Our rehabilitation service lends equipment to people at home after a stroke.
We need a powered tabletop trainer that bends and straightens the four fingers of a paralysed left hand; our own workshop will assemble and repair it.

1. Fit adults with wrists 150 to 190 mm round and forearms 170 to 220 mm round.
2. Move the fingers from straight to 90 degrees at the knuckles and back. A carer must be able to set a shallower bend, down to 20 degrees, held within 5 degrees. It must never bend the fingers backward.
3. Work with 1 kgf at the fingers, and turn back by itself when the hand resists more. If that control fails, something independent must keep the pull under 3 kgf.
4. Move no faster than 50 degrees a second, with a stroke in under 4 seconds. Expect three half-hour sessions a day.
5. Let the fingers shift 8 mm lengthwise either way as they bend, since no two hands have their joints in the same place.
6. One button starts and stops it. After a stop or a power cut it may run on 3 degrees at most, and it must stay still when the power returns. A carer must be able to free the fingers at any point without tools.
7. Run from a 230 V socket with a flat two-pin Euro plug, with only 12 V at the unit.
8. Moving parts included, stay within 430 x 240 mm of table and 360 mm of height, not counting the supply and its lead. Weigh at most 1.5 kg without the supply, and stand empty on a 10 degree slope.
9. Everything that touches skin must come off without tools for washing. Damp hands and skin must not corrode the rest.
10. We need 60 a year. This is a middle-priced product, so cost matters, but not above safety. The motor must be replaceable with common hand tools.

---

**What the hand asks of the drive**

The knuckles turn about nearly one line, so I put a hinge there. Measured along the finger frame, the middle finger's loop lies 55 mm from it, or 45 to 65 mm once the fingers may shift. At 65 mm, 1 kgf needs 9.8 N x 0.065 m = 0.64 N m. Two other cases matter: a hand that clenches against the drive, and an empty unit that mustn't fall over.

**Thumb up, so that weight stays out of the force reading**

With the palm down, the hinge would be level and the motor would lift the moving frame on every opening stroke. About 0.17 kg at 40 mm is 0.07 N m, a tenth of the force limit, and it would change with angle. With the forearm on its edge and the hinge upright, weight drops out. A separate linkage for each finger would suit finger shapes better, but needs four sets of joints. One frame that turns like a door moves all four fingers.

The gearmotor stands on top, in line with the knuckles. Underneath, it would raise the hand by about 35 mm. Beside the frame it would need a belt and another shaft. On top it takes the height to 322 mm, within the limit.

**A gearmotor with torque to spare and gears that need guarding**

I choose a bought 37 mm spur gearmotor, 12 V, 8 rpm unloaded, rated 1 N m. Eight rpm is 48 degrees a second, under the limit of 50 even if the program fails; a 10 rpm motor could reach 60. The controller runs it at up to 45, and at 15 near each end. The gears give way at about 2 N m, so the current has to be limited in two ways. The program reverses at 0.66 N m, just above the 0.64 N m needed; at 0.53 N m the middle finger would get only 8.2 N with the bar right out. Separately, the motor bridge holds the current to 0.233 A, about 1.05 N m. Both torques assume half is lost in the gears, so each must be measured.

**A swing frame held at both ends**

If the frame hung from the gearbox alone, 9.8 N at the loops, 132 mm below the motor's face, would put 1.3 N m of tilt into a boss 6 mm long: over 200 N at each edge of its bush. So the frame is a C-shaped yoke, 30 x 2 mm aluminium. A brass hub joins its upper ear to the shaft. Its lower ear turns on an 8 mm stainless sleeve in an acetal bush. The M4 screw clamps the sleeve, not the bush, so it can be tight while the ear turns.

**A stop at straight fingers**

The lower ear has a straight edge 10 mm from the axis. It meets the end of a bent tab when the fingers are straight, and the tab's face 90 degrees later. The lower ear can't pass either, whatever the program does. The motor drives the upper ear, though, and at 1.05 N m the web between them can twist by up to 1,050 x 186 / (26,000 x 80) = 0.09 rad, or 5 degrees.

**A bar that follows the fingers and comes away with them**

The loops sit on an upright bar, 30 x 2 mm, which slides 10 mm each way between two arms. A fixed bar would drag on fingers whose joints lie off the axis. The four loops lie 48 mm out on average, or 38 mm with the bar right in. At the second force limit the bar then sees 1.05 N m / 0.038 m = 28 N. Over the 156 mm between its guides this bends it by 1,050 N mm, or 56 MPa at the 28 mm waist, which is low for 6061-T6.

A spring strip holds the top of the bar. Pull its flared end forward and the bar tilts out with the fingers still in their loops. This works at any angle with the power off. A bevel on the bar lifts the catch when it is pushed back in.

**True angle, and a dial for the carer**

Counting motor time would drift with load, so a ring magnet under the lower ear and a fixed Hall sensor read the frame itself, to about 2 degrees. A knob with 11 detents sets the deepest bend from 15 to 90 degrees. When the button opens or the supply fails, a relay shorts the motor; I estimate a run-on of 1.4 degrees. The controller must see the button go from open to closed before it starts.

**Light frame, heavy tail**

Both feet stand behind the motor, clear of the moving fingers, so the empty unit wants to tip forward. The spine is 6 mm steel, about 0.35 kg, and the rear foot is steel, about 0.11 kg. Behind the front foot's edge they give 0.35 x 105 + 0.11 x 171 = 56 kg mm, against about 30 from motor, swing frame and bar. In aluminium they would give 19, and box and cuff add too little to leave a margin on a slope. The remaining frame is aluminium.

**Soft parts that peel off**

Foam cuff, felt hand pad and straps are held by hook and loop tape. The wrist strap also passes through a 5 mm gap behind the spine and pulls out. The finger loops are sewn to an elastic sleeve that slips off the bar. Closures of 100 mm at the wrist and 120 mm at the forearm lie fully closed on arms 195 and 230 mm round. At 150 and 170 mm they still overlap by 55 and 60 mm.

**Sixty a year, without moulds**

The aluminium sheet parts, except the finger bar, are laser cut from 5052-H32, which takes tight bends. Holes near a bend are drilled after it. Yoke ears are drilled together in a jig, so that hub and pivot line up. Feet are bent flat bar. Twenty-four 3.2 mm blind rivets join the frame, and a larger one forms the catch. The control box, its lid and the sensor holder are sintered nylon; a mould wouldn't pay at this number. Aluminium is anodised and the steel zinc plated, against damp hands. Motor, supply, switch, socket, knob and fasteners are bought.

**Wires and order of work**

No wire crosses the hinge. Motor and sensor leads run down or up the back of the upright under ties. The four board plugs all differ, so none fits the wrong socket.

The fixed frame is riveted first, then the motor goes on with its shelf. The swing frame is built aside and lifted onto the shaft from below. Sensor, box and wiring follow, then the bar, its latch and the soft parts. To change a motor, take off the sensor holder, pivot screw and set screw, lower the swing frame, cut tape and ties, unsolder the wires at the motor and undo four screws. The riveted frame itself is not made to come apart.

**Check against the brief**

1. Arm sizes: met by the closures' overlap; comfort to be tested.
2. Bend: met, 0 to 90 degrees, set from 15. Holding it within 5 degrees: to be tested. No backward bend: not shown, since the yoke can twist above its stop. Step 3 below must settle that.
3. Working with 1 kgf: not shown until the reversing current is set from a measured torque; the sum gives 10.2 N at the middle finger with the bar right out. Turning back when the hand resists more: missed, since it comes late. The program turns back at 0.66 N m, which at the middle finger is 12 N in mid slide, 0.66 N m / 0.065 m = 10.2 N outermost and 14.7 N innermost; the little finger alone can feel 25 N. One torque can't suit every finger and every place of the bar, so the service must be asked before release whether it accepts this. The margin over 9.8 N is thin and rests on a torque still to be measured. The 3 kgf limit: 28 N by calculation when four fingers share the pull, a thin margin that rests on a torque still to be measured, and missed if the little finger alone resists, 26 mm from the axis: 40 N. Step 2 below must cure that.
4. Speed: met by calculation, 45 degrees a second at most while the program runs, and 8 rpm x 6 = 48 if it failed. The limit of 50 is only 4% away, so the motor's unloaded speed must be measured. Stroke of about 3 s under load, and gear life: to be tested.
5. Finger shift: met, 10 mm.
6. Run-on and restart: to be tested. Release without tools: met.
7. Supply: met, with a double-insulated 12 V, 2 A adapter.
8. Size: met, 383 x 212 x 322 mm with the frame's full swing. Mass: met by estimate, about 1.1 kg. Slope: the centre of mass lies some 28 mm behind the front foot's edge and 130 mm up, which suggests 12 degrees; to be tested.
9. Washing: met. Corrosion: to be tested.
10. Motor change: met, if a soldering iron counts as a common hand tool. Price: not costed.

Weak spots I don't accept: there is no slip clutch, so a clench above 2 N m / 0.065 m = 31 N can damage the gears (step 2), and less than 3 N down on the finger bar tips the empty unit; until step 1 is done, the forearm is strapped in first and freed last.

Still to be done, and not in the model that follows; all three hold up its release:

1. Add a low foot under the swing frame that reaches past the finger bar at every angle; work out its clearance and weight.
2. Put a slip clutch in the hub, since the gears can hold a clenched hand however low the current is set. It must slip above the 0.66 N m at which the program turns back and below 29.4 N x 0.026 m = 0.76 N m; whether it stays between them as it wears is to be tested.
3. Work out the yoke's stiffness with its ears and arms, and give the upper ear a stop too if the fingers could still pass straight.

design.py (build123d, millimetres) builds the pieces and their assembly, and ends with product, the parts list, where each made piece names the folder of its shop programs. Its other words: bodies: what moves as one, the first standing still; joins: how the copies of a body hold; joints: a tree, each at 0 in the pose drawn; holds_by: the pair that keeps a setting, or hand, or load; lifts_off: kept on by its weight, or free to be pulled out; flexible: thin and springy; stops: copies that meet at the end of a range; cables: drawn only; order: each copy with the way it comes from, and how far; show: about six seconds of the product at work; beside: lies by the product; in_place: wound, tied or threaded where it sits; limbs: a latch, tab or flap that bends as part of its piece; carries: the load of its use; yearly: how many are made in a year; spec: the ratings, loads, sizes and flows of such a product; turn: leaves its place by turning; drives: what moves each axis; tools: tool points with their payload. Part 1 of 3:

FILE: design.py
"""Tabletop finger flexion trainer, left hand. The motor shaft is the z axis; the fingers point to +x, the palm faces -y."""
from math import atan2, cos, degrees, radians, sin, tan

from build123d import *


# ---- Stock
THIN, SHEET, PLATE = 1.5, 2, 3  # aluminium sheet; the two thin ones are bent at a radius of one thickness
PLATE_R = 4  # inside bend radius of the plate
TAPE_T, TAPE_W, HOOK_T = 1, 25, 1.5
RIVET_D, RIVET_HOLE = 3.2, 3.3  # ISO 15977 blind rivets
M3_CLEAR, M3_SINK, M4_CLOSE, INSERT_D = 3.4, 6.7, 4.1, 4
M3_WASHER, M4_WASHER = (3.2, 7, 0.5), (4.3, 9, 0.8)  # ISO 7089: bore, outside, thickness
TIE, SMALL_TIE = (1.2, 3.6, 6.4, 6.2, 4.6), (1, 2.5, 5, 4.7, 3.6)  # strap's thickness and width; head's length, width and height
TIE_HOLE, TIE_PITCH = 3.3, 6
WIRE_D, JUMPER_D, SIGNAL_D, LEAD_D = 1.5, 1.4, 1, 3.5  # 0.35, 0.2 and 0.14 mm2 wire, and the adapter's lead

# ---- Swing. The arms lie behind the shaft, so they stand turned by POSE when the loops are in line with wrist and knuckles:
# that is straight fingers, and the stretch stop. The bend stop lies SWING further on.
POSE, SWING = 25, 90

# ---- Upright
UP_X0, UP_X1, UP_Y, UP_BOTTOM, UP_TOP = -84, -34, 34, 51, 256  # edges, front face, underside of the flange, top
UP_MID, UP_BACK = (UP_X0 + UP_X1) / 2, UP_Y + PLATE
FLANGE_X, FLANGE_KNEE, FLANGE_TIP_X, FLANGE_TIP_R = -67, 17, -46, 22  # the flange is cut away beside the front foot
TOP_RIVETS = [(UP_MID + dx, UP_TOP - 7) for dx in (-15, 0, 15)]  # x, z
FLANGE_RIVETS = [(-41, 10), (-54, 10), (-41, -3)]  # x, y
UP_TIE = (-56, 213)  # x, z
SENSOR_TIE = (-47.5, 86)  # x, z, behind the hand

# ---- Top angle and shelf
ANGLE, ANGLE_T, ANGLE_R = 12, 2, 5
SHELF_X0, SHELF_X1, SHELF_FRONT = -27, 23, -15
SHELF_RIVETS = [(SHELF_X0 + 9, UP_BACK + 7), (SHELF_X1 - 9, UP_BACK + 7)]  # x, y
TIE_NOTCH = 5  # in the upright's corner
ANGLE_TIE_X = UP_X1 - TIE_NOTCH / 2

# ---- Gear motor: 37 mm face with M3 on a 31 mm circle, 12 mm boss, 6 mm D shaft
GEAR_D, GEAR_L, CAN_D, CAN_L = 37, 26.5, 34.5, 30.8
SHAFT_D, SHAFT_FLAT, SHAFT_L, FLAT_L, SHAFT_OFF = 6, 5.5, 21, 12, 7
BOSS_D, BOSS_H, MOTOR_RING, MOTOR_THREAD = 12, 6, 31, 3
MOTOR_TURN, LEAD_TURN = 135, 150  # way from the shaft to the motor's middle, and from there to its wires
MOTOR_Z, MOTOR_L = UP_TOP + SHEET, GEAR_L + CAN_L
MOTOR_MID = Vector(SHAFT_OFF, 0).rotate(Axis.Z, MOTOR_TURN)
MOTOR_HOLES = [MOTOR_MID + Vector(MOTOR_RING / 2, 0).rotate(Axis.Z, MOTOR_TURN + a) for a in (60, 120, 240, 300, 0, 180)]
MOTOR_SCREWS = MOTOR_HOLES[:4]  # they enter 2.5, since more than 3 would jam the gears
TERMINAL_R, TERMINAL_GAP, TERMINAL_H = 11, 5, 3.5
DUCT_R = 2  # room for both wires beside the motor
DUCT_AT = GEAR_D / 2 + DUCT_R - 0.2
WRAP_T, WRAP_FROM, MOTOR_TIE_Z = 0.5, 10, 6.5
WRAP_SEAMS, WRAP_LAP = (20, 41, 54), 0.2  # edges of the tape's turns, and the step at each

# ---- Yoke and hub; x runs along the arms, y toward the back of the hand
YOKE_W, YOKE_BACK, YOKE_BOTTOM, YOKE_H = 30, 45, 50, 186
YOKE_TOP = YOKE_BOTTOM + YOKE_H
EAR_FRONT = 13
STOP_EDGE = 10  # from the shaft to the slanted edge of the lower ear, which meets the stop tab at both ends of the swing
HUB_D, HUB_H, HUB_RING, HUB_EDGE = 19, 14, 12.5, 0.4
HUB_HOLES = [Vector(HUB_RING / 2, 0).rotate(Axis.Z, a) for a in (30, 150, 270)]
SET_TURN, SET_Z, SET_L = 210, 7, 6  # M4 set screw on the shaft's flat

# ---- Pivot plate and lower pivot
PIVOT_Z, PIVOT_R = UP_BOTTOM + PLATE, 13
TAB_W, TAB_DROP, TAB_RELIEFS = 16, 9, (2.5, 6)  # stop tab, and the slots beside its bend
JOURNAL_D, JOURNAL_PLAY = 8, 0.18  # about half of the play goes when the bush is pressed in
BUSH_D, BUSH_PRESS, COLLAR_T, END_PLAY = 11, 0.09, 1.5, 0.3
BUSH_COLLAR, SLEEVE_COLLAR = 14.8, 14  # the one centres the ring magnet, the other stands clear inside it
JOURNAL_L = PIVOT_Z - YOKE_BOTTOM + COLLAR_T
LEAD_IN = 0.3

# ---- Angle sensor under the pivot plate: a ring magnet on the lower ear, and a Hall sensor on the stop tab. Heights are from the plate's underside.
RING_D, RING_BORE, RING_H = 20, 15, 3
RING_NORTH = 110  # way of its north pole, within 10 degrees: the sensor's field is nil in mid swing, and 32 mT at each stop
HALL_X, HALL_Y, HALL_Z = -14, 5, -6.5  # the sensor's middle
HALL_T, HALL_W, HALL_H, LEG_PITCH, LEG_T = 1.5, 4, 3.2, 1.27, 0.4  # TO-92S
LEG_Z, LEG_END = -9, -21  # its legs are bent back, and the wires are soldered on
HOLDER_BOTTOM, HOLDER_NOSE, HOLDER_POST = -10, -4.8, 7.5  # its nose lies 0.8 under the ear's tail, its post 2 outside it
HOLDER_WALL, HOLDER_PLAY = 1.2, 0.3
HOLDER_SCREW = (-STOP_EDGE - TAB_W + HOLDER_POST / 2, -5.5)  # x, z

# ---- Arms, keeper and latch
ARM = 15  # both legs; folded from sheet so that the upper one can be flared
ARM_BACK = YOKE_BACK + THIN
ARM_RIVETS = [(x, ARM_BACK - ARM + 5) for x in (-8.5, 8.5)]
LOWER_ARM_END, UPPER_FLANGE_END = 87, 82
SLOT = 2.5  # thickness of the packings
GUIDE_Y = YOKE_BACK - SLOT  # back of keeper and latch
GUIDE_W, GUIDE_Z = 14, 8  # their width, and their middle from the arm's level leg
KEEPER_RIVETS, LATCH_RIVETS = (29, 80), (21, 33)
LATCH_T, LATCH_X0, LATCH_ROOT = 1, 15.5, 37  # spring strip
LATCH_Y = GUIDE_Y - LATCH_T / 2
PACKING_RIM, PACKING_LAND = 5, 3.5  # from a rivet to a packing's edge, and to its edge toward the bar
CATCH_X, CATCH_D, CATCH_HOLE, CATCH_BULB, CATCH_H = 76, 4, 4.1, 6, 2
FLARE_X, FLARE_L, FLARE, FLARE_R = 85, 10, 35, 4

# ---- Finger bar, pad and loops
BAR_X0, BAR_W, BAR_HEAD = 40, 30, 3  # inner edge, width, and room above it so that it can't wedge when it leans
BAR_MID, BAR_FLOOR, BAR_TRAVEL = BAR_X0 + BAR_W / 2, GUIDE_Z + PACKING_LAND, 10  # it slides so far each way
BAR_Y, BAR_Z, BAR_H = YOKE_BACK - SLOT / 2, YOKE_BOTTOM + BAR_FLOOR, YOKE_H - BAR_FLOOR - BAR_HEAD
SKID_L, SKID_H, PEG_W, PEG_H = 54, 3.5, 8, 7  # the bar's foot, long enough to keep it upright, and the peg that ends its travel
TONGUE_W = 2 * (BAR_MID - BAR_TRAVEL - LATCH_ROOT)  # its top, behind the latch
TONGUE_H = GUIDE_Z + PACKING_LAND + 1  # the shoulders pass 1 under the latch packing with the bar lifted right up
BEVEL, BEVEL_LAND = 30, 0.4  # the tongue's inner edge lifts the catch when the bar is pushed in
BEVEL_X, BEVEL_END = -TONGUE_W / 2 - BEVEL_LAND / tan(radians(BEVEL)), BAR_H - TONGUE_H + 3.5  # where it would meet the bar's back, and where it runs out
WAIST = 2  # notch in the bar's inner edge, in which the pad's sleeve sits
PAD_X0, PAD_Z0, PAD_Z1 = 11, 80, 172
PAD_FRONT = BAR_Y - SHEET / 2 - TAPE_T
LOOP_H, LOOP_DEEP, LOOP_PITCH, LOOP_TOP = 22, 20, 22.5, 162
LOOPS = [(x, LOOP_TOP - k * LOOP_PITCH, 0) for k, x in enumerate((49, 55, 53))] + [(36, 92, 12)]  # middle and tilt: index to little finger
SEAM, PAD_LAP = 10, 7.5

# ---- Spine and feet
SPINE_W, SPINE_T, SPINE_X0, SPINE_X1 = 25, 6, -276, -40  # steel, like the rear foot: their weight keeps the empty unit standing on a 10 degree slope
SPINE_KNEE, SPINE_END_W = -150, 40  # from here it widens with the cuff's flat back
SPINE_BACK = UP_BACK + SPINE_T
SPINE_TIE_X = SPINE_X0 + 7
FOOT_W, FOOT_T, FOOT_R, RUBBER_T = 15, 3, 6, 1.5
FRONT_FOOT = dict(x=UP_X0 + FOOT_W / 2, y=UP_Y + PLATE / 2, grip=PLATE, spread=69, knee=68, top=92, rivets=(76, 86), pads=46)
REAR_FOOT = dict(x=-240, y=UP_BACK + SPINE_T / 2, grip=SPINE_T, spread=96, knee=33, top=55, rivets=(40, 50), pads=50.5)  # reaches as far under the arm as the front foot

# ---- Cuff: a flat back with an upper and a lower flap, which part toward the elbow
CUFF_X, CUFF_L, CUFF_R, CUFF_T = -123, 138, 38, 10  # wrist end, length, outside radius, foam
CUFF_Y = UP_BACK - HOOK_T - CUFF_R
UPPER_Z, UPPER_SLOPE, LOWER_Z, LOWER_SLOPE = 117, 3, 95, 10  # each flap's axis at the wrist, and its fall
UPPER_LIP, LOWER_LIP, LIP_R = ((2, 103), (0, 110)), ((0, 95), (-10, 70)), 14  # overhang and girth at wrist and elbow
SPINE_SLOPE = (UPPER_SLOPE + LOWER_SLOPE) / 2

# ---- Straps
FOREARM_X, FOREARM_W, FOREARM_LAP = -168, 55, 120  # its outer end runs on over the top by so many degrees
FOREARM_BACK = SPINE_BACK + HOOK_T - CUFF_Y  # from the cuff's axis to the strap behind the spine
WRIST_X, WRIST_FRONT, WRIST_Z0, WRIST_Z1, WRIST_SKEW = -107, -17, 76, 144, 19  # the first turn slants over the heel of the hand
THUMB_Z, THUMB_TILT, THUMB_AIM, THUMB_REACH, THUMB_D = 199, 25, -42, 82, 25
THUMB_KNEE = Vector(-9, 29)  # where the strap comes round the upright's edge
THUMB_ROOT, THUMB_LAP = 22, (3, 40)  # its end behind the upright, and where it lies on itself
WRIST_RADII = [18, 20, 22, 22], [23, 19, 24]  # corners of the first and the second turn
WRIST_H, WRIST_LAYER, WRIST_REAR = WRIST_Z1 - WRIST_Z0, TAPE_T + 0.7, SPINE_BACK + TAPE_T / 2
WRIST_LAP_FROM, WRIST_LAP = 28, 62  # its end lies on the strap from this height in front to so many degrees down the back
BAND_KNUCKLE, BAND_R = (-10, 23), 60  # the back band's way over the knuckles
BAND_END, BAND_CORNER = (-24, 25), 12  # it ends free behind the thumb, so that nothing pulls across the joint
HAND_PAD = [(-80, 150), (-36, 150), (-36, 80), (-64, 80), (-64, 97), (-120, 97), (-120, 124), (-80, 124)]  # x, z; clear of the front foot, with a tongue behind the wrist
HAND_PAD_T, HAND_PAD_R = 3, 8
WRIST_BACK = UP_Y - HOOK_T - HAND_PAD_T - TAPE_T / 2  # the wrist strap's first turn is sewn to that tongue

# ---- Hook and loop tape. The straps are drawn on a large arm (wrist 195 round, forearm 230), where their tapes overlap by 100 and 120;
# on a small one (140 and 160) 45 and 50 are left. Anchors hold cuff, hand pad, forearm and thumb strap on open faces of the frame, and let them peel off for washing.
PATCH_W, WIDE_PATCH_W, THUMB_PATCH_L = 16, 50, 30
ANCHOR_L, CUFF_ANCHOR_L, CUFF_ANCHOR_X = 20, 110, -203  # the cuff's leaves the box screw bare
HAND_ANCHOR_X = (UP_X0 + SPINE_X1) / 2  # between the spine's rivets

# ---- Control box; its x runs toward the elbow, y up, z away from the spine
BOX_W, BOX_H, BOX_D, BOX_WALL, BOX_R = 50, 90, 34, 2.5, 3
BOX_X, BOX_TOP, BOX_GAP = -110, 164, 5  # the gap behind the spine is a belt loop: the wrist strap is pushed through it, and pulls out for washing
MOUNT_W, MOUNT_L, INSERT_L = 8, 22, 6  # two pads across the spine
LID_T, LIP_H, LID_PLAY = 2, 1.5, 0.3
LID_SCREWS = [(x, y) for x in (-20, 20) for y in (-40, 40)]
POST_D, PILOT_D, PILOT_DEEP, TAPPING_CLEAR = 6.5, 1.8, 8.5, 2.7
BOARD_W, BOARD_H, BOARD_T, BOARD_Y, BOARD_Z = 42, 56, 1.6, -8, 10
BOARD_HOLES = [(x, y) for x in (-17, 17) for y in (-24, 24)]
HEADERS = {"supply": (-7, -3.5, 90), "button": (1, 16.5, 0), "motor": (-13, 15.5, 90), "sensor": (-13, -16, 0)}  # x, y and turn on the board
XH = dict(series="XH", pitch=2.5, end=2.45, deep=5.8, high=7, floor=2, mated=9.8, hole=1)  # JST XH, for wire to 0.35 mm2
PH = dict(series="PH", pitch=2, end=1.95, deep=4.5, high=6, floor=1.2, mated=8, hole=0.75)  # JST PH, for wire to 0.2 mm2
# No two leads have the same plug, so none fits another's header; the button's middle pin is empty
PLUGS = {"supply": dict(PH, pins=2), "button": dict(PH, pins=3), "motor": dict(XH, pins=2), "sensor": dict(XH, pins=3)}
HEADER_OFF, HEADER_WALL, HEADER_TAIL = 0.5, 0.8, 3.4  # from the pins to the shroud's middle, its wall, and the pins' length below it
PLUG_KEY, PLUG_GRIP = 3, 0.04
PANEL_THREAD, PANEL_PLAY = 12, 0.4
BUTTON_Z, BUTTON_DEEP, BUTTON_TAB, BUTTON_TRAVEL = 17, 18, 2.5, 2
INLET_Y, INLET_Z = -10, 23.5
BARREL_D, BARREL_BORE, BARREL_L, PLUG_L = 5.5, 1.98, 9.5, 30  # DC plug 5.5 x 2.1; the bore is drawn at the spring fork that grips the socket's pin
GROMMET_Z = 26.5  # one for the motor's wires and one for the sensor's, each level with its header
GROMMET_HOLE, GROMMET_BORE, GROMMET_D, GROMMET_PANEL, GROMMET_LIP = 6, 4, 9, 1.5, 1.5

# ---- Arc knob on the lid. It sets the deepest bend: 15 to 90 degrees clockwise, 15 from one long tick to the next; drawn at 90
POT_Y, POT_TURN, POT_DETENTS = -16, 300, 11  # its place on the board
POT_W, POT_L, POT_H, POT_NECK, POT_NECK_H = 9.8, 11, 6.8, 7.5, 8  # 9 mm upright potentiometer
POT_PIN_Y, POT_PITCH, POT_LUGS = -7, 2.5, 8.8
POT_SHAFT, POT_FLAT, POT_FLAT_L, POT_REACH = 6, 4.5, 12, 40  # its D shaft, and the shaft's end over the board
KNOB_D, KNOB_SKIRT, KNOB_H, KNOB_DEPTH, KNOB_FLUTES = 15, 20, 17, 14, 18
KNOB_HOLLOW, KNOB_HOLLOW_H = 12, 2.5
DIAL_D, DIAL_H, DIAL_PLAY = 32, 1.2, 0.6
TICK_W, TICK_DEEP, TICK_LENGTHS = 0.8, 0.6, (4.5, 2.5)

# ---- DC socket, and the nut of the push switch
DC_PANEL_SOCKET_PIN = 2.0  # centre pin
DC_PANEL_SOCKET_MOUTH = 6.3  # opening for the plug
DC_PANEL_SOCKET_FLANGE = 13.8  # flange diameter
DC_PANEL_SOCKET_FLANGE_H = 2  # flange height
DC_PANEL_SOCKET_NECK = 12  # major diameter of the neck's thread
DC_PANEL_SOCKET_FLATS = 11  # across the neck's two flats
DC_PANEL_SOCKET_LEN = 14  # neck length behind the panel's front
DC_PANEL_SOCKET_DEEP = 10  # depth that the plug enters
DC_PANEL_SOCKET_PANEL = 2  # panel thickness as drawn
DC_PANEL_SOCKET_NUT = 14  # nut, across flats
DC_PANEL_SOCKET_NUT_H = 4.3  # nut height
DC_PANEL_SOCKET_TAGS = [[0, 0], [0, -4], [0, 4]]  # solder tags, as [x, y]: centre pin, sleeve, switch
DC_PANEL_SOCKET_TAG = [2.2, 0.4, 4.5]  # tag: width, thickness, length
PANEL_NUT_D = 12  # thread, major diameter
PANEL_NUT_PITCH = 1  # thread pitch
PANEL_NUT_AF = 14  # width across flats
PANEL_NUT_T = 2  # thickness

# ---- Adapter, lying on its side
ADAPTER_L, ADAPTER_D, ADAPTER_H, RELIEF_L = 88, 32, 46, 20
ADAPTER_X, ADAPTER_Y, ADAPTER_TURN = 54, -89, -24
GRIP_X, GRIP_PITCH, GRIP_SLOTS = -8, 7, 7
LEAD_WAY = [(-62, -78, 0), (-58, -175, 0), (-22, -180, 0), (-62, -50, 30), (-115, -42, 50), (-142, -46, 24), (-112, -50, 0), (-72, -58, 0), (-85, -90, 0),
            (-125, -84, 0), (-222, -134, 0), (-218, -182, 0), (-258, -182, 0), (-316, -118, 0), (-236, -70, 0), (-260, -24, 0), (-284, 50, 0)]  # x, y, lift off the table
LABEL_X, LABEL_L, LABEL_W, LABEL_DEEP = -9, 38, 24, 0.3  # sunk field for the rating
NOSE_X, NOSE_L, PIN_PITCH, PIN_D, PIN_SLEEVE, PIN_L = 30, 18, 18.6, 4, 10, 9  # Europlug, EN 50075
PLINTH_H, PLINTH_SLOPE = 3, 30  # the plug's foot widens into the case

ON, UNDER = (Align.CENTER, Align.CENTER, Align.MIN), (Align.CENTER, Align.CENTER, Align.MAX)


def spine_z(x):
    """Height of the spine's middle line."""
    return (UPPER_Z + LOWER_Z) / 2 + (x - CUFF_X) * tan(radians(SPINE_SLOPE))


def on_spine(x, y):
    """A place in the plane y, level with the spine's middle line and turned along it; its z points forward."""
    return Pos(x, y, spine_z(x)) * Rot(0, -SPINE_SLOPE, 0) * Rot(90, 0, 0)


SPINE_RIVETS = [(x, spine_z(x) + dz) for x in (UP_X0 + 8, SPINE_X1 - 8) for dz in (-5.5, 5.5)]
BOX_SCREWS = [(x, spine_z(x)) for x in (BOX_X - 20, BOX_X + 20)]

SWUNG = Rot(0, 0, -POSE)
AT_MOTOR = Pos(MOTOR_MID.X, MOTOR_MID.Y, MOTOR_Z) * Rot(0, 0, LEAD_TURN)
AT_BOX = Plane((BOX_X, SPINE_BACK + BOX_GAP, BOX_TOP - BOX_H / 2), (-1, 0, 0), (0, 1, 0)).location
AT_BOARD = AT_BOX * Pos(0, BOARD_Y, BOARD_Z)
AT_HEADER = {name: AT_BOARD * Pos(x, y, BOARD_T) * Rot(0, 0, turn) for name, (x, y, turn) in HEADERS.items()}
AT_PLUG = {name: AT_HEADER[name] * Pos(0, 0, kind["floor"]) for name, kind in PLUGS.items()}
BUTTON_FACE = Plane((0, BOX_H / 2, BUTTON_Z), (1, 0, 0), (0, 1, 0))
INLET_FACE = Plane((BOX_W / 2, INLET_Y, INLET_Z), (0, 0, 1), (1, 0, 0))
GROMMET_FACES = [Plane((-BOX_W / 2, BOARD_Y + HEADERS[name][1], GROMMET_Z), x_dir, (-1, 0, 0)) for name, x_dir in (("motor", (0, 1, 0)), ("sensor", (0, 0, 1)))]
AT_BUTTON, AT_INLET, AT_GROMMET, AT_SENSOR_GROMMET = (AT_BOX * face.location for face in (BUTTON_FACE, INLET_FACE, *GROMMET_FACES))
AT_POT = AT_BOARD * Pos(0, POT_Y, BOARD_T)
AT_KNOB = AT_POT * Rot(0, 0, -POT_TURN / 2)
AT_THUMB = Pos(UP_X0, 0, THUMB_Z) * Rot(0, THUMB_TILT, 0)
AT_ADAPTER = Pos(ADAPTER_X, ADAPTER_Y, 0) * Rot(0, 0, ADAPTER_TURN)


# ---- Helpers
def front(y=0):
    """The upright plane at y, with x to the right and z up; it faces -y."""
    return Plane.XZ.offset(-y)


def corners(points, radii):
    """A line through points with rounded corners: each arc's start, middle and end, with the heading there."""
    points, arcs = [Vector(p) for p in points], []
    for before, at, after, radius in zip(points, points[1:], points[2:], radii):
        into, out = (at - before).normalized(), (after - at).normalized()
        half = radians(into.get_angle(out)) / 2
        crown = at + (out - into).normalized() * radius * (1 / cos(half) - 1)
        arcs.append([(at - into * radius * tan(half), into), (crown, (into + out).normalized()), (at + out * radius * tan(half), out)])
    return [[(points[0], (points[1] - points[0]).normalized())], *arcs, [(points[-1], (points[-1] - points[-2]).normalized())]]


def ribbon(plane, points, radii, thickness):
    """Section of a bent strip whose middle runs through points."""
    edges, ends = [], []
    for side in (thickness / 2, -thickness / 2):
        runs = [[plane.from_local_coords(p + Vector(-way.Y, way.X) * side) for p, way in arc] for arc in corners(points, radii)]
        edges += [Edge.make_three_point_arc(*arc) for arc in runs[1:-1]]
        edges += [Edge.make_line(a[-1], b[0]) for a, b in zip(runs, runs[1:]) if (a[-1] - b[0]).length > 1e-6]
        ends.append((runs[0][0], runs[-1][0]))
    return Face(Wire.combine(edges + [Edge.make_line(a, b) for a, b in zip(*ends)])[0])


def outline(plane, points):
    """A polygon of (x, y) or (x, y, corner radius)."""
    with BuildSketch() as sketch:
        Polygon(*[p[:2] for p in points], align=None)
        for x, y, radius in (p for p in points if len(p) == 3):
            fillet(sketch.vertices().sort_by_distance((x, y, 0))[0], radius)
    return plane * sketch.face()


def egg(big, small, apart):
    """Outline of a band drawn tight round a large circle at the origin and a small one along x."""
    lean = (big - small) / apart
    touch = Vector(lean, (1 - lean * lean) ** 0.5)
    a, b = touch * big, Vector(apart, 0) + touch * small
    with BuildSketch() as sketch:
        with BuildLine():
            ThreePointArc(a, (-big, 0), (a.X, -a.Y))
            Line((a.X, -a.Y), (b.X, -b.Y))
            ThreePointArc((b.X, -b.Y), (apart + small, 0), b)
            Line(b, a)
        make_face()
    return sketch.face()


# ---- Fixed frame
def make_upright():
    """Origin on the shaft's axis, level with the flange's underside."""
    high, knee = UP_TOP - UP_BOTTOM, FRONT_FOOT["knee"] - UP_BOTTOM
    with BuildPart() as upright:
        section = ribbon(Plane.YZ.offset(UP_X0), [(-PIVOT_R, PLATE / 2), (UP_Y + PLATE / 2, PLATE / 2), (UP_Y + PLATE / 2, high)], [PLATE_R + PLATE / 2], PLATE)
        extrude(section, UP_X1 - UP_X0, dir=(1, 0, 0))
        fillet(upright.edges().filter_by(Axis.Y).group_by(Axis.Z)[-1].sort_by(Axis.X)[0], 4)
        beside_foot = outline(front(-PIVOT_R), [(UP_X0, 0), (FLANGE_X, 0), (FLANGE_X, knee - 5, 3), (UP_X0, knee + 2)])
        extrude(beside_foot, UP_BACK + PIVOT_R, dir=(0, 1, 0), mode=Mode.SUBTRACT)
        notch = outline(front(UP_Y), [(UP_X1, high), (UP_X1 - TIE_NOTCH, high), (UP_X1 - TIE_NOTCH, high - ANGLE - 2, 1), (UP_X1, high - ANGLE - 2)])
        extrude(notch, PLATE, dir=(0, 1, 0), mode=Mode.SUBTRACT)
        corner = outline(Plane.XY, [(FLANGE_X, FLANGE_KNEE), (FLANGE_X, -PIVOT_R - 1), (UP_X1, -PIVOT_R - 1), (UP_X1, -PIVOT_R), (FLANGE_TIP_X, -PIVOT_R, FLANGE_TIP_R)])
        extrude(corner, PLATE, dir=(0, 0, 1), mode=Mode.SUBTRACT)
        with BuildSketch(front(UP_BACK)):
            with Locations(*[(x, z - UP_BOTTOM) for x, z in TOP_RIVETS + SPINE_RIVETS + [(FRONT_FOOT["x"], z) for z in FRONT_FOOT["rivets"]]]):
                Circle(RIVET_HOLE / 2)
            with Locations(*[(x, z - UP_BOTTOM) for x, z in (UP_TIE, SENSOR_TIE)]), GridLocations(TIE_PITCH, 0, 2, 1):
                Circle(TIE_HOLE / 2)
        extrude(amount=PLATE, mode=Mode.SUBTRACT)
        with Locations(*FLANGE_RIVETS):
            Cylinder(RIVET_HOLE / 2, PLATE, align=ON, mode=Mode.SUBTRACT)
    return upright.part


def make_top_angle():
    """Stock angle 12 x 12 x 2; origin on its heel."""
    with BuildPart() as angle:
        with BuildSketch(Plane.YZ.offset(UP_X0)):
            Rectangle(ANGLE, ANGLE_T, align=(Align.MIN, Align.MAX))
            Rectangle(ANGLE_T, ANGLE, align=(Align.MIN, Align.MAX))
        extrude(amount=SHELF_X1 - UP_X0)
        fillet(angle.edges().filter_by(Axis.Z).sort_by_distance((UP_X0, ANGLE, 0))[0], ANGLE_R)
        with Locations(front()), Locations(*[(x, z - UP_TOP) for x, z in TOP_RIVETS]):
            Hole(RIVET_HOLE / 2)
        with Locations(*[(x, y - UP_BACK) for x, y in SHELF_RIVETS]):
            Hole(RIVET_HOLE / 2)
    return angle.part


def make_motor_shelf():
    rear = UP_BACK + ANGLE
    with BuildPart() as shelf:
        extrude(outline(Plane.XY, [(SHELF_X0, SHELF_FRONT, 8), (SHELF_X1, SHELF_FRONT, 8), (SHELF_X1, rear, 1), (SHELF_X0, rear, 1)]), SHEET, dir=(0, 0, 1))
        Hole((BOSS_D + 0.3) / 2)
        with Locations(*MOTOR_SCREWS):
            Hole(M3_CLEAR / 2)
        with Locations(*SHELF_RIVETS):
            Hole(RIVET_HOLE / 2)
    return shelf.part


def make_pivot_plate():
    tab_x0, tab_y, root = -STOP_EDGE - TAB_W, STOP_EDGE + SHEET / 2, STOP_EDGE - SHEET - 1
    near, far = TAB_RELIEFS[0] - STOP_EDGE, tab_x0 - TAB_RELIEFS[1]
    with BuildPart() as plate:
        end = [(PIVOT_R, way * PIVOT_R, PIVOT_R - 1) for way in (-1, 1)]
        reliefs = [(near, PIVOT_R, 2), (near, root - 1, 1), (-STOP_EDGE, root - 1, 1), (-STOP_EDGE, root + 0.5), (tab_x0, root + 0.5),
                   (tab_x0, root - 2.5, 2.8), (far, root - 2.5, 2.8), (far, FLANGE_KNEE, 2)]  # the rear edge is notched for the tab's bend
        extrude(outline(Plane.XY, [(FLANGE_X, FLANGE_KNEE, 2), (FLANGE_TIP_X, -PIVOT_R, FLANGE_TIP_R), *end, *reliefs]), SHEET, dir=(0, 0, 1))
        tab = ribbon(Plane.YZ.offset(tab_x0), [(root, SHEET / 2), (tab_y, SHEET / 2), (tab_y, -TAB_DROP)], [1.5 * SHEET], SHEET)
        extrude(tab, TAB_W, dir=(1, 0, 0))
        Hole(M4_CLOSE / 2)
        with Locations(*FLANGE_RIVETS):
            Hole(RIVET_HOLE / 2)
        with Locations(front(STOP_EDGE)), Locations(HOLDER_SCREW):
            Hole(TAPPING_CLEAR / 2, SHEET)
    return plate.part


def make_sensor_holder():
    """Screwed to the stop tab, with its post against the pivot plate so that it can't turn; the sensor and its soldered legs are potted in. Origin as the plate's."""
    x0, face, slot_w = -STOP_EDGE - TAB_W, HALL_X + HALL_T / 2, HALL_W + HOLDER_PLAY
    post, tip = x0 + HOLDER_POST, face + HOLDER_WALL
    with BuildPart() as holder:
        side = [(x0, HOLDER_BOTTOM), (tip, HOLDER_BOTTOM), (tip, HOLDER_NOSE), (post, HOLDER_NOSE, 0.5), (post, 0), (x0, 0)]
        extrude(outline(front(STOP_EDGE), side), STOP_EDGE - HALL_Y + slot_w / 2 + HOLDER_WALL, dir=(0, -1, 0))
        chamfer(holder.edges().filter_by(Axis.X).group_by(Axis.Z)[-1].sort_by(Axis.Y)[-1], SHEET)  # clears the tab's bend
        with Locations((face, HALL_Y, HOLDER_BOTTOM)):
            Box(HALL_T + HOLDER_PLAY, slot_w, -HOLDER_BOTTOM, align=(Align.MAX, Align.CENTER, Align.MIN), mode=Mode.SUBTRACT)
            Box(face - x0, slot_w, 2 * (LEG_Z - HOLDER_BOTTOM), align=(Align.MAX, Align.CENTER, Align.MIN), mode=Mode.SUBTRACT)
        with Locations(front(STOP_EDGE)), Locations(HOLDER_SCREW):
            Hole(PILOT_D / 2)
    return holder.part


def make_spine():
    """Carries cuff and control box, and has a leg for the rear foot."""
    def edge(x, way):
        return x, spine_z(x) + way * (SPINE_W + (SPINE_END_W - SPINE_W) * max(0, (x - SPINE_KNEE) / (SPINE_X0 - SPINE_KNEE))) / 2

    leg0, leg1 = REAR_FOOT["x"] - FOOT_W / 2, REAR_FOOT["x"] + FOOT_W / 2
    leg_end = REAR_FOOT["rivets"][0] - 7
    under = [(*edge(x, -1), radius) for x, radius in ((SPINE_X0, 3), (leg0, 3), (leg1, 3), (SPINE_KNEE, 100), (SPINE_X1, 3))]
    over = [(*edge(x, 1), radius) for x, radius in ((SPINE_X1, 3), (SPINE_KNEE, 100), (SPINE_X0, 3))]
    with BuildPart() as spine:
        extrude(outline(front(), [*under[:2], (leg0, leg_end, 2), (leg1, leg_end, 2), *under[2:], *over]), SPINE_T, dir=(0, 1, 0))
        with Locations(front()):
            with Locations(*SPINE_RIVETS, *[(REAR_FOOT["x"], z) for z in REAR_FOOT["rivets"]]):
                Hole(RIVET_HOLE / 2)
            with Locations((SPINE_TIE_X, spine_z(SPINE_TIE_X))), GridLocations(0, TIE_PITCH, 1, 2):
                Hole(TIE_HOLE / 2)
            with Locations(*BOX_SCREWS):
                CounterSinkHole(M3_CLEAR / 2, M3_SINK / 2, counter_sink_angle=90)
    return spine.part


def foot_path(grip, spread, knee, top, **_):
    end, sole = (grip + FOOT_T) / 2, RUBBER_T + FOOT_T / 2
    return [(-end, top), (-end, knee), (-spread, sole), (spread, sole), (end, knee), (end, top)]


def foot(sizes):
    """A triangle of strip whose two ends clasp the frame; origin on the floor, under its middle."""
    with BuildPart() as loop:
        extrude(ribbon(Plane.YZ, foot_path(**sizes), [FOOT_R] * 4, FOOT_T), FOOT_W / 2, both=True)
        with Locations(front()), Locations(*[(0, z) for z in sizes["rivets"]]):
            Hole(RIVET_HOLE / 2)
    return loop.part


def make_front_foot():
    return foot(FRONT_FOOT)


def make_rear_foot():
    return foot(REAR_FOOT)


# ---- Swing frame
def make_yoke():
    half, web = YOKE_W / 2, YOKE_BACK - SHEET / 2
    with BuildPart() as yoke:
        path = [(-PIVOT_R - STOP_EDGE / 2, SHEET / 2), (web, SHEET / 2), (web, YOKE_H - SHEET / 2), (-EAR_FRONT, YOKE_H - SHEET / 2)]
        extrude(ribbon(Plane.YZ, path, [1.5 * SHEET] * 2, SHEET), half, both=True)
        fillet(yoke.edges().filter_by(Axis.Z).group_by(Axis.Z)[-1], 10)
        beyond = [(-STOP_EDGE, YOKE_W), (-STOP_EDGE, -PIVOT_R, 0.5), (YOKE_W, -PIVOT_R), (YOKE_W, -YOKE_W), (-YOKE_W, -YOKE_W), (-YOKE_W, YOKE_W)]
        extrude(Rot(0, 0, POSE) * outline(Plane.XY, beyond), SHEET, dir=(0, 0, 1), mode=Mode.SUBTRACT)  # square to the pivot plate when the fingers are straight
        fillet(yoke.edges().filter_by(Axis.Z).sort_by_distance((half, -EAR_FRONT, 0))[0], 8)
        Cylinder(BUSH_D / 2, SHEET, align=ON, mode=Mode.SUBTRACT)
        with BuildSketch(Plane.XY.offset(YOKE_H)):
            with Locations(*HUB_HOLES):
                Circle(M3_CLEAR / 2)
        extrude(amount=-SHEET, mode=Mode.SUBTRACT)
        with Locations(*ARM_RIVETS):
            Hole(RIVET_HOLE / 2)
    return yoke.part


def arm_section(way):
    """An angle that lies round the yoke's lower (1) or upper (-1) corner."""
    middle = YOKE_BACK + THIN / 2
    return ribbon(Plane.YZ.offset(-YOKE_W / 2), [(ARM_BACK - ARM, -way * THIN / 2), (middle, -way * THIN / 2), (middle, way * (ARM - THIN))], [1.5 * THIN], THIN)


def flared(x0, y, way, thickness):
    """Section of a strip that runs from x0 along the arm, and whose end bends back (1) or forward (-1)."""
    tip = Vector(FLARE_X, y) + Vector(FLARE_L, 0).rotate(Axis.Z, way * FLARE)
    return ribbon(Plane.XY, [(x0, y), (FLARE_X, y), tip], [FLARE_R + thickness / 2], thickness)


def nose(y, way, z0, z1):
    """What two radii take off the corners of a flared end."""
    face = (Pos(FLARE_X, y, 0) * Rot(0, 0, way * FLARE)) * front().location
    with BuildSketch(face) as waste:
        with Locations((FLARE_L, (z0 + z1) / 2)):
            Rectangle(8, z1 - z0)
            RectangleRounded(20, z1 - z0, 4, align=(Align.MAX, Align.CENTER), mode=Mode.SUBTRACT)
    return waste.sketch


def arm_corner(end):
    """What a radius takes off the free corner of an arm's level leg."""
    edge, heel = ARM_BACK - ARM, YOKE_BACK - THIN
    return outline(Plane.XY, [(end, heel), (end, edge, ARM - 4), (end - ARM, edge), (end - ARM, edge - 1), (end + 1, edge - 1), (end + 1, heel)])


def make_lower_arm():
    with BuildPart() as arm:
        extrude(arm_section(1), LOWER_ARM_END + YOKE_W / 2, dir=(1, 0, 0))
        fillet(arm.edges().filter_by(Axis.Y).group_by(Axis.Z)[-1].sort_by(Axis.X)[-1], GUIDE_W / 2)
        extrude(arm_corner(LOWER_ARM_END), THIN, both=True, mode=Mode.SUBTRACT)
        with Locations(*ARM_RIVETS):
            Hole(RIVET_HOLE / 2)
        with Locations(front(YOKE_BACK)), Locations(*[(x, GUIDE_Z) for x in KEEPER_RIVETS]):
            Hole(RIVET_HOLE / 2)
    return arm.part


def make_upper_arm():
    middle, low, high = YOKE_BACK + THIN / 2, THIN - ARM, -THIN - 0.5
    with BuildPart() as arm:
        extrude(arm_section(-1), UPPER_FLANGE_END + YOKE_W / 2, dir=(1, 0, 0))
        extrude(arm_corner(UPPER_FLANGE_END), THIN, both=True, mode=Mode.SUBTRACT)
        extrude(Pos(0, 0, low) * flared(UPPER_FLANGE_END, middle, 1, THIN), high - low, dir=(0, 0, 1))
        extrude(nose(middle, 1, low, high), THIN, both=True, mode=Mode.SUBTRACT)
        with Locations(*ARM_RIVETS):
            Hole(RIVET_HOLE / 2)
        with Locations(front(YOKE_BACK)), Locations(*[(x, -GUIDE_Z) for x in LATCH_RIVETS]):
            Hole(RIVET_HOLE / 2)
    return arm.part


def make_keeper():
    span = KEEPER_RIVETS[1] - KEEPER_RIVETS[0]
    with BuildPart() as keeper:
        with BuildSketch():
            SlotCenterToCenter(span, GUIDE_W)
        extrude(amount=THIN)
        with GridLocations(span, 0, 2, 1):
            Hole(RIVET_HOLE / 2)
    return keeper.part


def make_latch():
    """A leaf that is pulled forward by its flared end to let the finger bar's top past the catch."""
    with BuildPart() as latch:
        extrude(flared(LATCH_X0, LATCH_Y, -1, LATCH_T), GUIDE_W / 2, both=True)
        fillet(latch.edges().filter_by(Axis.Y).group_by(Axis.X)[0], 2)
        extrude(nose(LATCH_Y, -1, -GUIDE_W / 2, GUIDE_W / 2), THIN, both=True, mode=Mode.SUBTRACT)
        with Locations(front(LATCH_Y)):
            with Locations(*[(x, 0) for x in LATCH_RIVETS]):
                Hole(RIVET_HOLE / 2)
            with Locations((CATCH_X, 0)):
                Hole(CATCH_HOLE / 2)
    return latch.part


def make_keeper_packing():
    """The finger bar's skid runs on its top, and the pocket for the bar's peg gives both end stops."""
    x0, x1, floor = KEEPER_RIVETS[0] - PACKING_RIM, KEEPER_RIVETS[1] + PACKING_RIM, BAR_FLOOR - PEG_H - 0.5
    inner, outer = (BAR_MID + way * (PEG_W / 2 + BAR_TRAVEL) for way in (-1, 1))
    with BuildPart() as packing:
        pocket = [(outer, BAR_FLOOR, 0.5), (outer, floor, 0.5), (inner, floor, 0.5), (inner, BAR_FLOOR, 0.5)]
        extrude(outline(Plane.XY, [(x0, THIN, PACKING_RIM), (x1, THIN, PACKING_RIM), (x1, BAR_FLOOR, 1), *pocket, (x0, BAR_FLOOR, 1)]), SLOT, dir=(0, 0, 1))
        with Locations(*[(x, GUIDE_Z) for x in KEEPER_RIVETS]):
            Hole(RIVET_HOLE / 2)
    return packing.part


def make_latch_packing():
    """Sets the latch off the upper arm, and is the bar's upper inner stop."""
    with BuildPart() as packing:
        with BuildSketch(), Locations((LATCH_X0, -PACKING_LAND)):
            RectangleRounded(LATCH_ROOT - LATCH_X0, PACKING_LAND + PACKING_RIM, 1, align=(Align.MIN, Align.MIN))
        extrude(amount=SLOT)
        with Locations(*[(x, 0) for x in LATCH_RIVETS]):
            Hole(RIVET_HOLE / 2)
    return packing.part


def make_finger_bar():
    """Origin under the middle of its skid; z points to the palm."""
    half, shoulder, ramp = BAR_W / 2, BAR_H - TONGUE_H, SHEET / tan(radians(BEVEL))
    side = [(PEG_W / 2, -PEG_H, 1.5), (PEG_W / 2, 0), (SKID_L / 2, 0, 1.5), (SKID_L / 2, SKID_H, 1.5), (half, SKID_H, 1),
            (half, shoulder, 1), (TONGUE_W / 2, shoulder, 1), (TONGUE_W / 2, BAR_H, 3)]
    with BuildPart() as bar:
        extrude(outline(Plane.XY, side + [(-x, *rest) for x, *rest in side[::-1]]), SHEET, dir=(0, 0, 1))
        with BuildSketch(), Locations((-half, (PAD_Z0 + PAD_Z1) / 2 - BAR_Z)):
            Rectangle(2 * WAIST, PAD_Z1 - PAD_Z0)
        extrude(amount=SHEET, mode=Mode.SUBTRACT)
        with BuildSketch(front(BEVEL_END)), Locations((BEVEL_X, 0)):
            Polygon((0, 0), (ramp, SHEET), (-ramp, SHEET), align=None)
        extrude(amount=-TONGUE_H, mode=Mode.SUBTRACT)
        with Locations((BEVEL_X, BEVEL_END)):
            Cone(0, ramp, SHEET, align=ON, mode=Mode.SUBTRACT)
    return bar.part


def make_hub():
    """Bore 6 H7 for the motor's D shaft."""
    with BuildPart() as hub:
        Cylinder(HUB_D / 2, HUB_H, align=ON)
        Hole(SHAFT_D / 2)
        chamfer(hub.edges().filter_by(GeomType.CIRCLE), HUB_EDGE)
        with Locations(*HUB_HOLES):
            Hole(3 / 2)  # M3
        with Locations(Pos(0, 0, SET_Z) * Rot(0, 0, SET_TURN) * Rot(0, 90, 0)):
            Cylinder(4 / 2, HUB_D, align=ON, mode=Mode.SUBTRACT)  # M4
    return hub.part


def top_hat(bore, outside, collar, length):
    """A sleeve with a collar below z = 0."""
    with BuildPart() as hat:
        Cylinder(collar / 2, COLLAR_T, align=UNDER)
        Cylinder(outside / 2, length, align=ON)
        Hole(bore / 2)
        ends = hat.edges().group_by(Axis.Z)
        chamfer(ends[0] + ends[-1], LEAD_IN)
    return hat.part


def make_pivot_bush():
    """Pressed into the lower ear, and shut in between the ear and the sleeve's collar, where it carries the swing frame's weight."""
    return top_hat(JOURNAL_D, BUSH_D + BUSH_PRESS, BUSH_COLLAR, JOURNAL_L - COLLAR_T - END_PLAY)


def make_pivot_sleeve():
    """The journal, which the pivot screw draws up against the pivot plate."""
    return top_hat(M4_CLOSE, JOURNAL_D - JOURNAL_PLAY, SLEEVE_COLLAR, JOURNAL_L)


# ---- Cuff, straps and loops, as worn
def flap_axis(way):
    """Frame of the upper (1) or lower (-1) flap in the cuff: x along its axis, toward the wrist."""
    z, slope = (UPPER_Z, UPPER_SLOPE) if way > 0 else (LOWER_Z, LOWER_SLOPE)
    return Pos(0, 0, z - spine_z(CUFF_X)) * Rot(0, -slope, 0)


def between_flaps(y):
    """The flat between the two flaps' axes."""
    ends = [(flap_axis(way) * Pos(x, 0, 0)).position for way, x in ((1, 0), (1, -CUFF_L), (-1, -CUFF_L), (-1, 0))]
    return outline(front(y), [(p.X, p.Z) for p in ends])


def flap(way, lip):
    """A flap of the flat blank, rolled about its axis; its cut edges stay square to the foam."""
    (wrist_over, wrist_girth), (elbow_over, elbow_girth) = lip
    blank = outline(Plane.XY, [(0, 0), (wrist_over, wrist_girth, LIP_R), (elbow_over - CUFF_L, elbow_girth, LIP_R), (-CUFF_L, 0)])

    def rolled(edge, radius):
        spots = [(p.X, p.Y / (CUFF_R - CUFF_T / 2)) for p in edge.positions([k / 16 for k in range(17)])]
        return Edge.make_spline([Vector(x, radius * cos(a), way * radius * sin(a)) for x, a in spots], parameters=list(range(17)))

    knife = Shell([Face.make_surface_from_curves(rolled(e, CUFF_R - CUFF_T - 1), rolled(e, CUFF_R + 1)) for e in blank.edges().sort_by(Axis.Y)[1:]])
    with BuildPart() as tube:
        with BuildSketch(), Locations((-CUFF_L / 2, CUFF_R - CUFF_T / 2)):
            Rectangle(CUFF_L + 40, CUFF_T)
        revolve(axis=Axis((0, 0, 0), (way, 0, 0)), revolution_arc=220)
        split(bisect_by=knife, keep=Keep.BOTH)
    return flap_axis(way) * min(tube.solids(), key=lambda s: s.bounding_box().size.X)


def make_cuff():
    """Origin in the middle of its wrist end."""
    with BuildPart() as cuff:
        extrude(between_flaps(CUFF_R), CUFF_T, dir=(0, -1, 0))
        add(flap(1, UPPER_LIP))
        add(flap(-1, LOWER_LIP))
    return cuff.part


def forearm_arc(lift, thickness, angle):
    """Tape that runs from the front over the upper flap, lift outside the half circle from the cuff's front to the back of the spine."""
    with BuildPart() as arc:
        with BuildSketch(), Locations((0, -CUFF_R - lift)):
            Rectangle(CUFF_L, thickness, align=(Align.MAX, Align.MAX))
        revolve(axis=Axis((0, (FOREARM_BACK - CUFF_R) / 2, 0), (-1, 0, 0)), revolution_arc=angle)
    return flap_axis(1) * arc.part


def make_forearm_strap():
    """Runs round cuff and spine; its outer end carries the lower flap, comes up in front and lies over the inner one. Origin as the cuff's."""
    lap, radius, rear = TAPE_T + HOOK_T, CUFF_R + TAPE_T / 2, FOREARM_BACK + TAPE_T / 2
    sling = [(rear, 0), (rear, -radius), (-radius - lap, -radius), (-radius - lap, 0)]
    with BuildPart() as strap:
        extrude(between_flaps(-CUFF_R), TAPE_T, dir=(0, -1, 0))
        add(forearm_arc(0, TAPE_T, 180))
        extrude(between_flaps(FOREARM_BACK), TAPE_T, dir=(0, 1, 0))
        extrude(flap_axis(-1) * ribbon(Plane.YZ, sling, [radius] * 2, TAPE_T), CUFF_L, both=True)
        extrude(between_flaps(-CUFF_R - lap), TAPE_T, dir=(0, -1, 0))
        add(forearm_arc(lap, TAPE_T, FOREARM_LAP))
        with Locations((FOREARM_X - CUFF_X, 0, 0)):
            Box(FOREARM_W, 4 * CUFF_R, 6 * CUFF_R, mode=Mode.INTERSECT)
    return strap.part


def wrist_lap(lift):
    """Points and radii of the line that runs lift outside the wrist strap's middle: up the front, over the top and part of the way down the back."""
    top, radii = WRIST_H + WRIST_LAYER + lift, [WRIST_RADII[0][-1] + lift, WRIST_RADII[1][0] + lift]
    leg = radii[1] * tan(radians(WRIST_LAP) / 2)
    knee = Vector(WRIST_REAR + lift - radii[1] + leg, top)
    return [(WRIST_FRONT - lift, WRIST_LAP_FROM), (WRIST_FRONT - lift, top), knee, knee + Vector(leg + 1, 0).rotate(Axis.Z, -WRIST_LAP)], radii


def make_wrist_strap():
    """Two turns: the first round the heel of the hand, the second round wrist and spine. Origin under the first turn."""
    high, layer, crown = WRIST_H, WRIST_LAYER, (WRIST_FRONT + WRIST_BACK) / 2
    rear, outer = WRIST_REAR, WRIST_FRONT - TAPE_T - HOOK_T
    end, end_radii = wrist_lap(TAPE_T + HOOK_T)
    first = [(crown, high), (WRIST_BACK, high), (WRIST_BACK, 0), (WRIST_FRONT, 0), (WRIST_FRONT, high + layer), (crown, high + layer)]
    second = [first[-1], (rear, high + layer), (rear, -layer), (outer, -layer), *end[1:]]
    with BuildPart() as strap:
        extrude(ribbon(Plane.YZ, first, WRIST_RADII[0], TAPE_T), TAPE_W + WRIST_SKEW, both=True)
        with BuildSketch(front()):
            with BuildLine():
                sides = [Spline((x, high - 10), (x + WRIST_SKEW, -1), tangents=[(0, -1), (0, -1)]) for x in (-TAPE_W / 2, TAPE_W / 2)]
                Line(sides[0] @ 1, sides[1] @ 1)
                Polyline(sides[0] @ 0, (-TAPE_W / 2, high + 5), (TAPE_W / 2, high + 5), sides[1] @ 0)
            make_face()
        extrude(amount=2 * rear, both=True, mode=Mode.INTERSECT)
        extrude(ribbon(Plane.YZ, second, WRIST_RADII[1] + end_radii, TAPE_T), TAPE_W / 2, both=True)
    return strap.part


def thumb_run(along, aside=0):
    return THUMB_KNEE + Vector(along, aside).rotate(Axis.Z, THUMB_AIM)


def make_thumb_strap():
    """From the back of the upright round its edge, round the thumb, and closed on itself."""
    rear, lap = UP_BACK + HOOK_T + TAPE_T / 2, TAPE_T + HOOK_T
    eye = [thumb_run(THUMB_REACH), thumb_run(THUMB_REACH, THUMB_D), thumb_run(THUMB_REACH - 0.75 * THUMB_D, THUMB_D)]
    path = [(THUMB_ROOT, rear), (THUMB_KNEE.X, rear), THUMB_KNEE, *eye, thumb_run(THUMB_LAP[1], lap), thumb_run(THUMB_LAP[0], lap)]
    with BuildPart() as strap:
        extrude(ribbon(Plane.XY.offset(-TAPE_W / 2), path, [4, 6, *[THUMB_D / 2 - TAPE_T] * 3, 15], TAPE_T), TAPE_W, dir=(0, 0, 1))
    return strap.part


def make_finger_pad():
    """An elastic sleeve, whose end is sewn to its own back; it is pulled over the bar's top into the waist. Origin on the bar's inner edge."""
    side = (SHEET + TAPE_T) / 2
    lap = TAPE_T - side + 0.05
    path = [(PAD_X0 - BAR_X0, -side), (BAR_W + side, -side), (BAR_W + side, side), (WAIST - 0.6, side), (WAIST - 3, lap), (-PAD_LAP, lap)]
    with BuildPart() as pad:
        extrude(ribbon(Plane.XY, path, [side] * 4, TAPE_T), PAD_Z1 - PAD_Z0, dir=(0, 0, 1))
    return pad.part


def make_finger_loop():
    """Its two ends meet on the pad, at y = 0."""
    half, rear, tip = (LOOP_H - TAPE_T) / 2, -TAPE_T / 2, TAPE_T / 2 - LOOP_DEEP
    with BuildPart() as loop:
        path = [(rear, 0.25), (rear, half), (tip, half), (tip, -half), (rear, -half), (rear, -0.25)]
        extrude(ribbon(Plane.YZ, path, [4, half, half, 4], TAPE_T), TAPE_W / 2, both=True)
    return loop.part

def make_back_band():
    """Wide elastic that is sewn to the finger pad alone, and lies loose on the back of the fingers and knuckles. Origin level with its lower edge."""
    start, knee = ((SWUNG * Pos(x, PAD_FRONT - TAPE_T / 2, 0)).position for x in (PAD_X0 + SEAM, PAD_X0 - 4))
    end, high = BAND_END[0] + TAPE_T, PAD_Z1 - PAD_Z0
    with BuildPart() as band:
        extrude(ribbon(Plane.XY, [start, knee, BAND_KNUCKLE, BAND_END], [SEAM, BAND_R], TAPE_T), high, dir=(0, 0, 1))
        face = [(start.X + 1, 0), (start.X + 1, high), (end, high, BAND_CORNER), (end, 0, BAND_CORNER)]
        extrude(outline(front(), face), YOKE_BACK, dir=(0, 1, 0), mode=Mode.INTERSECT)
    return band.part


def make_hand_pad():
    """Keeps the back of the hand and the wrist off upright, spine and rivets, and holds the wrist strap's root."""
    with BuildPart() as pad:
        extrude(outline(front(), [(x, z, HAND_PAD_R) for x, z in HAND_PAD]), HAND_PAD_T, dir=(0, -1, 0))
    return pad.part


def make_control_box():
    mounts = [(BOX_X - x, z - BOX_TOP + BOX_H / 2, -BOX_GAP) for x, z in BOX_SCREWS]
    with BuildPart() as box:
        with BuildSketch():
            RectangleRounded(BOX_W, BOX_H, BOX_R)
        extrude(amount=BOX_D)
        fillet(box.edges().group_by(Axis.Z)[0], 1)
        extrude(Pos(0, 0, BOX_WALL) * box_room(0), BOX_D, mode=Mode.SUBTRACT)
        with Locations(*[(x, y, BOX_D) for x, y in LID_SCREWS]):
            Hole(PILOT_D / 2, PILOT_DEEP)
        with Locations(*[(x, y + BOARD_Y, BOARD_Z) for x, y in BOARD_HOLES]):
            Cylinder(POST_D / 2 - 0.5, BOARD_Z - BOX_WALL, align=UNDER)
            Hole(PILOT_D / 2, PILOT_DEEP)
        with BuildSketch(Plane.XY.offset(-BOX_GAP)), Locations(*[place[:2] for place in mounts]):  # the wrist strap passes between the pads
            SlotOverall(MOUNT_L, MOUNT_W, rotation=90)
        extrude(amount=INSERT_L + 1.5)
        with Locations(*mounts):
            Cylinder(INSERT_D / 2, INSERT_L + 1.5, align=ON, mode=Mode.SUBTRACT)
        with Locations(BUTTON_FACE):
            Hole((PANEL_THREAD + PANEL_PLAY) / 2, BOX_WALL)
        with BuildSketch(INLET_FACE):  # two flats keep the socket from turning
            Circle((PANEL_THREAD + PANEL_PLAY) / 2)
            Rectangle(2 * PANEL_THREAD, DC_PANEL_SOCKET_FLATS + PANEL_PLAY, mode=Mode.INTERSECT)
        extrude(amount=-BOX_WALL, mode=Mode.SUBTRACT)
        with Locations(*[face.offset(-BOX_WALL).reverse() for face in GROMMET_FACES]):
            CounterBoreHole(GROMMET_HOLE / 2, GROMMET_D / 2 + 1, BOX_WALL - GROMMET_PANEL, BOX_WALL)
    return box.part


def box_room(inset):
    """The inside of the box, between its corner posts."""
    x, y = BOX_W / 2 - BOX_WALL - inset, BOX_H / 2 - BOX_WALL - inset
    post_x, post_y = (at - POST_D / 2 - inset for at in LID_SCREWS[-1])
    with BuildSketch() as room:
        Rectangle(2 * x, 2 * post_y)
        Rectangle(2 * post_x, 2 * y)
        fillet(room.vertices().sort_by_distance((0, 0, 0))[:4], POST_D / 2 + inset)
    return room.sketch


def make_box_lid():
    with BuildPart() as lid:
        with BuildSketch():
            RectangleRounded(BOX_W, BOX_H, BOX_R)
        extrude(amount=LID_T)
        fillet(lid.edges().group_by(Axis.Z)[-1], 1)
        extrude(box_room(LID_PLAY), -LIP_H)
        extrude(box_room(LID_PLAY + 1.5), -LIP_H, mode=Mode.SUBTRACT)
        with Locations(*LID_SCREWS):
            Hole(TAPPING_CLEAR / 2)
        with Locations((0, BOARD_Y + POT_Y, LID_T)):  # dial
            Cylinder(DIAL_D / 2, DIAL_H, align=ON)
            Hole((POT_SHAFT + DIAL_PLAY) / 2)
        with BuildSketch(Plane.XY.offset(LID_T + DIAL_H)), Locations((0, BOARD_Y + POT_Y)):
            for k in range(POT_DETENTS):
                with PolarLocations(KNOB_SKIRT / 2 + 0.5, 1, 90 + POT_TURN * (0.5 - k / (POT_DETENTS - 1))):
                    Rectangle(TICK_LENGTHS[k % 2], TICK_W, align=(Align.MIN, Align.CENTER))
        extrude(amount=-TICK_DEEP, mode=Mode.SUBTRACT)
    return lid.part


def make_control_board():
    with BuildPart() as board:
        with BuildSketch():
            Rectangle(BOARD_W, BOARD_H)
            with Locations(*BOARD_HOLES):
                Circle(2.7 / 2, mode=Mode.SUBTRACT)
            for name, (x, y, turn) in HEADERS.items():
                with Locations(Pos(x, y) * Rot(0, 0, turn)), GridLocations(PLUGS[name]["pitch"], 0, PLUGS[name]["pins"], 1):
                    Circle(PLUGS[name]["hole"] / 2, mode=Mode.SUBTRACT)
            with Locations((0, POT_Y + POT_PIN_Y)), GridLocations(POT_PITCH, 0, 3, 1):
                Circle(0.5, mode=Mode.SUBTRACT)
            with Locations((0, POT_Y)), GridLocations(POT_LUGS, 0, 2, 1):
                SlotOverall(2.1, 1.8, rotation=90, mode=Mode.SUBTRACT)
        extrude(amount=BOARD_T)
    return board.part


# ---- Bought units
def make_gear_motor():
    """Stands on its face, with the shaft down the z axis."""
    with BuildPart() as motor:
        with Locations(Pos(MOTOR_MID) * Rot(0, 0, LEAD_TURN)):
            Cylinder(GEAR_D / 2, GEAR_L, align=ON)
            Cylinder(CAN_D / 2, MOTOR_L, align=ON)
            fillet(motor.edges().sort_by(Axis.Z)[-1], 0.8)
            Cylinder(5, MOTOR_L + 3.5, align=ON)  # rear bearing
            fillet(motor.edges().sort_by(Axis.Z)[-1], 1)
            Cylinder(1, MOTOR_L + 5.5, align=ON)  # end of the rotor's shaft
            with Locations((TERMINAL_R, 0, MOTOR_L)), GridLocations(0, TERMINAL_GAP, 1, 2):
                Box(0.5, 2.5, TERMINAL_H, align=ON)
        Cylinder(BOSS_D / 2, BOSS_H, align=UNDER)  # holds the sintered output bush
        Hole(SHAFT_D / 2 + 0.03, BOSS_H)
        with Locations(*MOTOR_HOLES):
            Hole(3 / 2, MOTOR_THREAD)
    return motor.part


def make_gear_motor_shaft():
    """The flat faces +x."""
    with BuildPart() as shaft:
        with Locations((0, 0, -SHAFT_L)):
            Cylinder(SHAFT_D / 2 - 0.01, SHAFT_L + BOSS_H - 0.1, align=ON)
        chamfer(shaft.edges().sort_by(Axis.Z)[0], 0.5)
        with Locations((SHAFT_FLAT, 0, -SHAFT_L)):
            Box(SHAFT_D, SHAFT_D, FLAT_L, align=ON, mode=Mode.SUBTRACT)
    return shaft.part


def make_motor_wrap():
    """Tape over the motor and the wires, which lie along +x; its turns are drawn as one sleeve."""
    step, rim = GEAR_L + 5, MOTOR_L + 2
    with BuildPart() as wrap:
        extrude(Pos(0, 0, WRAP_FROM) * egg(GEAR_D / 2 + WRAP_T, DUCT_R + WRAP_T + 0.3, DUCT_AT), step - WRAP_FROM, dir=(0, 0, 1))
        fillet(wrap.edges().group_by(Axis.Z)[-1], 1)
        extrude(Pos(0, 0, WRAP_FROM) * egg(GEAR_D / 2 + WRAP_T + WRAP_LAP, DUCT_R + WRAP_T + 0.3 + WRAP_LAP, DUCT_AT), WRAP_SEAMS[0] - WRAP_FROM, dir=(0, 0, 1))
        for top, layers in ((WRAP_SEAMS[1], 2 * WRAP_LAP), (WRAP_SEAMS[2], WRAP_LAP), (rim, 0)):
            extrude(Pos(0, 0, GEAR_L) * egg(CAN_D / 2 + WRAP_T + 0.5 + layers, DUCT_R + WRAP_T + layers / 2, DUCT_AT), top - GEAR_L, dir=(0, 0, 1))
        extrude(egg(GEAR_D / 2, DUCT_R, DUCT_AT), GEAR_L, dir=(0, 0, 1), mode=Mode.SUBTRACT)
        extrude(egg(CAN_D / 2, DUCT_R, DUCT_AT), rim, dir=(0, 0, 1), mode=Mode.SUBTRACT)
    return wrap.part


def make_terminal_pad():
    """Tape folded over the terminals and the wires' bend, on the motor's end cap; drawn as a cap."""
    x0, x1 = TERMINAL_R - 4, DUCT_AT + DUCT_R
    with BuildPart() as pad:
        extrude(Pos(x0 + 6, 0, 0) * egg(6, DUCT_R, DUCT_AT - x0 - 6), TERMINAL_H + 3, dir=(0, 0, 1))
        fillet(pad.edges().group_by(Axis.Z)[-1], 1.8)
        extrude(Pos(x0 + 6, 0, 0) * egg(5, DUCT_R - WRAP_T, DUCT_AT - x0 - 6), TERMINAL_H + 1, dir=(0, 0, 1), mode=Mode.SUBTRACT)
    return pad.part


def tie(room, sizes, head):
    """A cable tie drawn round the outline room, with its head standing on the place head."""
    thickness, width, head_l, head_w, head_h = sizes
    with BuildPart() as band:
        with BuildSketch():
            add(room)
            offset(amount=thickness)
            add(room, mode=Mode.SUBTRACT)
        extrude(amount=width / 2, both=True)
        with BuildSketch(), Locations(head):
            RectangleRounded(head_l, head_h, 0.8, align=(Align.CENTER, Align.MIN))
        extrude(amount=head_w / 2, both=True)
    return band.part


def make_motor_tie():
    return tie(egg(GEAR_D / 2, DUCT_R, DUCT_AT), TIE, Rot(0, 0, 50) * Pos(0, GEAR_D / 2 + 0.2))


def make_angle_tie():
    """Round the top angle and the wires on it; origin on the angle's heel."""
    room = outline(Plane.XY, [(0, 0), (0, -ANGLE), (ANGLE_T, -ANGLE), (ANGLE, -ANGLE_T), (ANGLE, 0), (ANGLE / 2, 5, 3)])
    return tie(room, TIE, Pos(ANGLE / 2, 4.6))
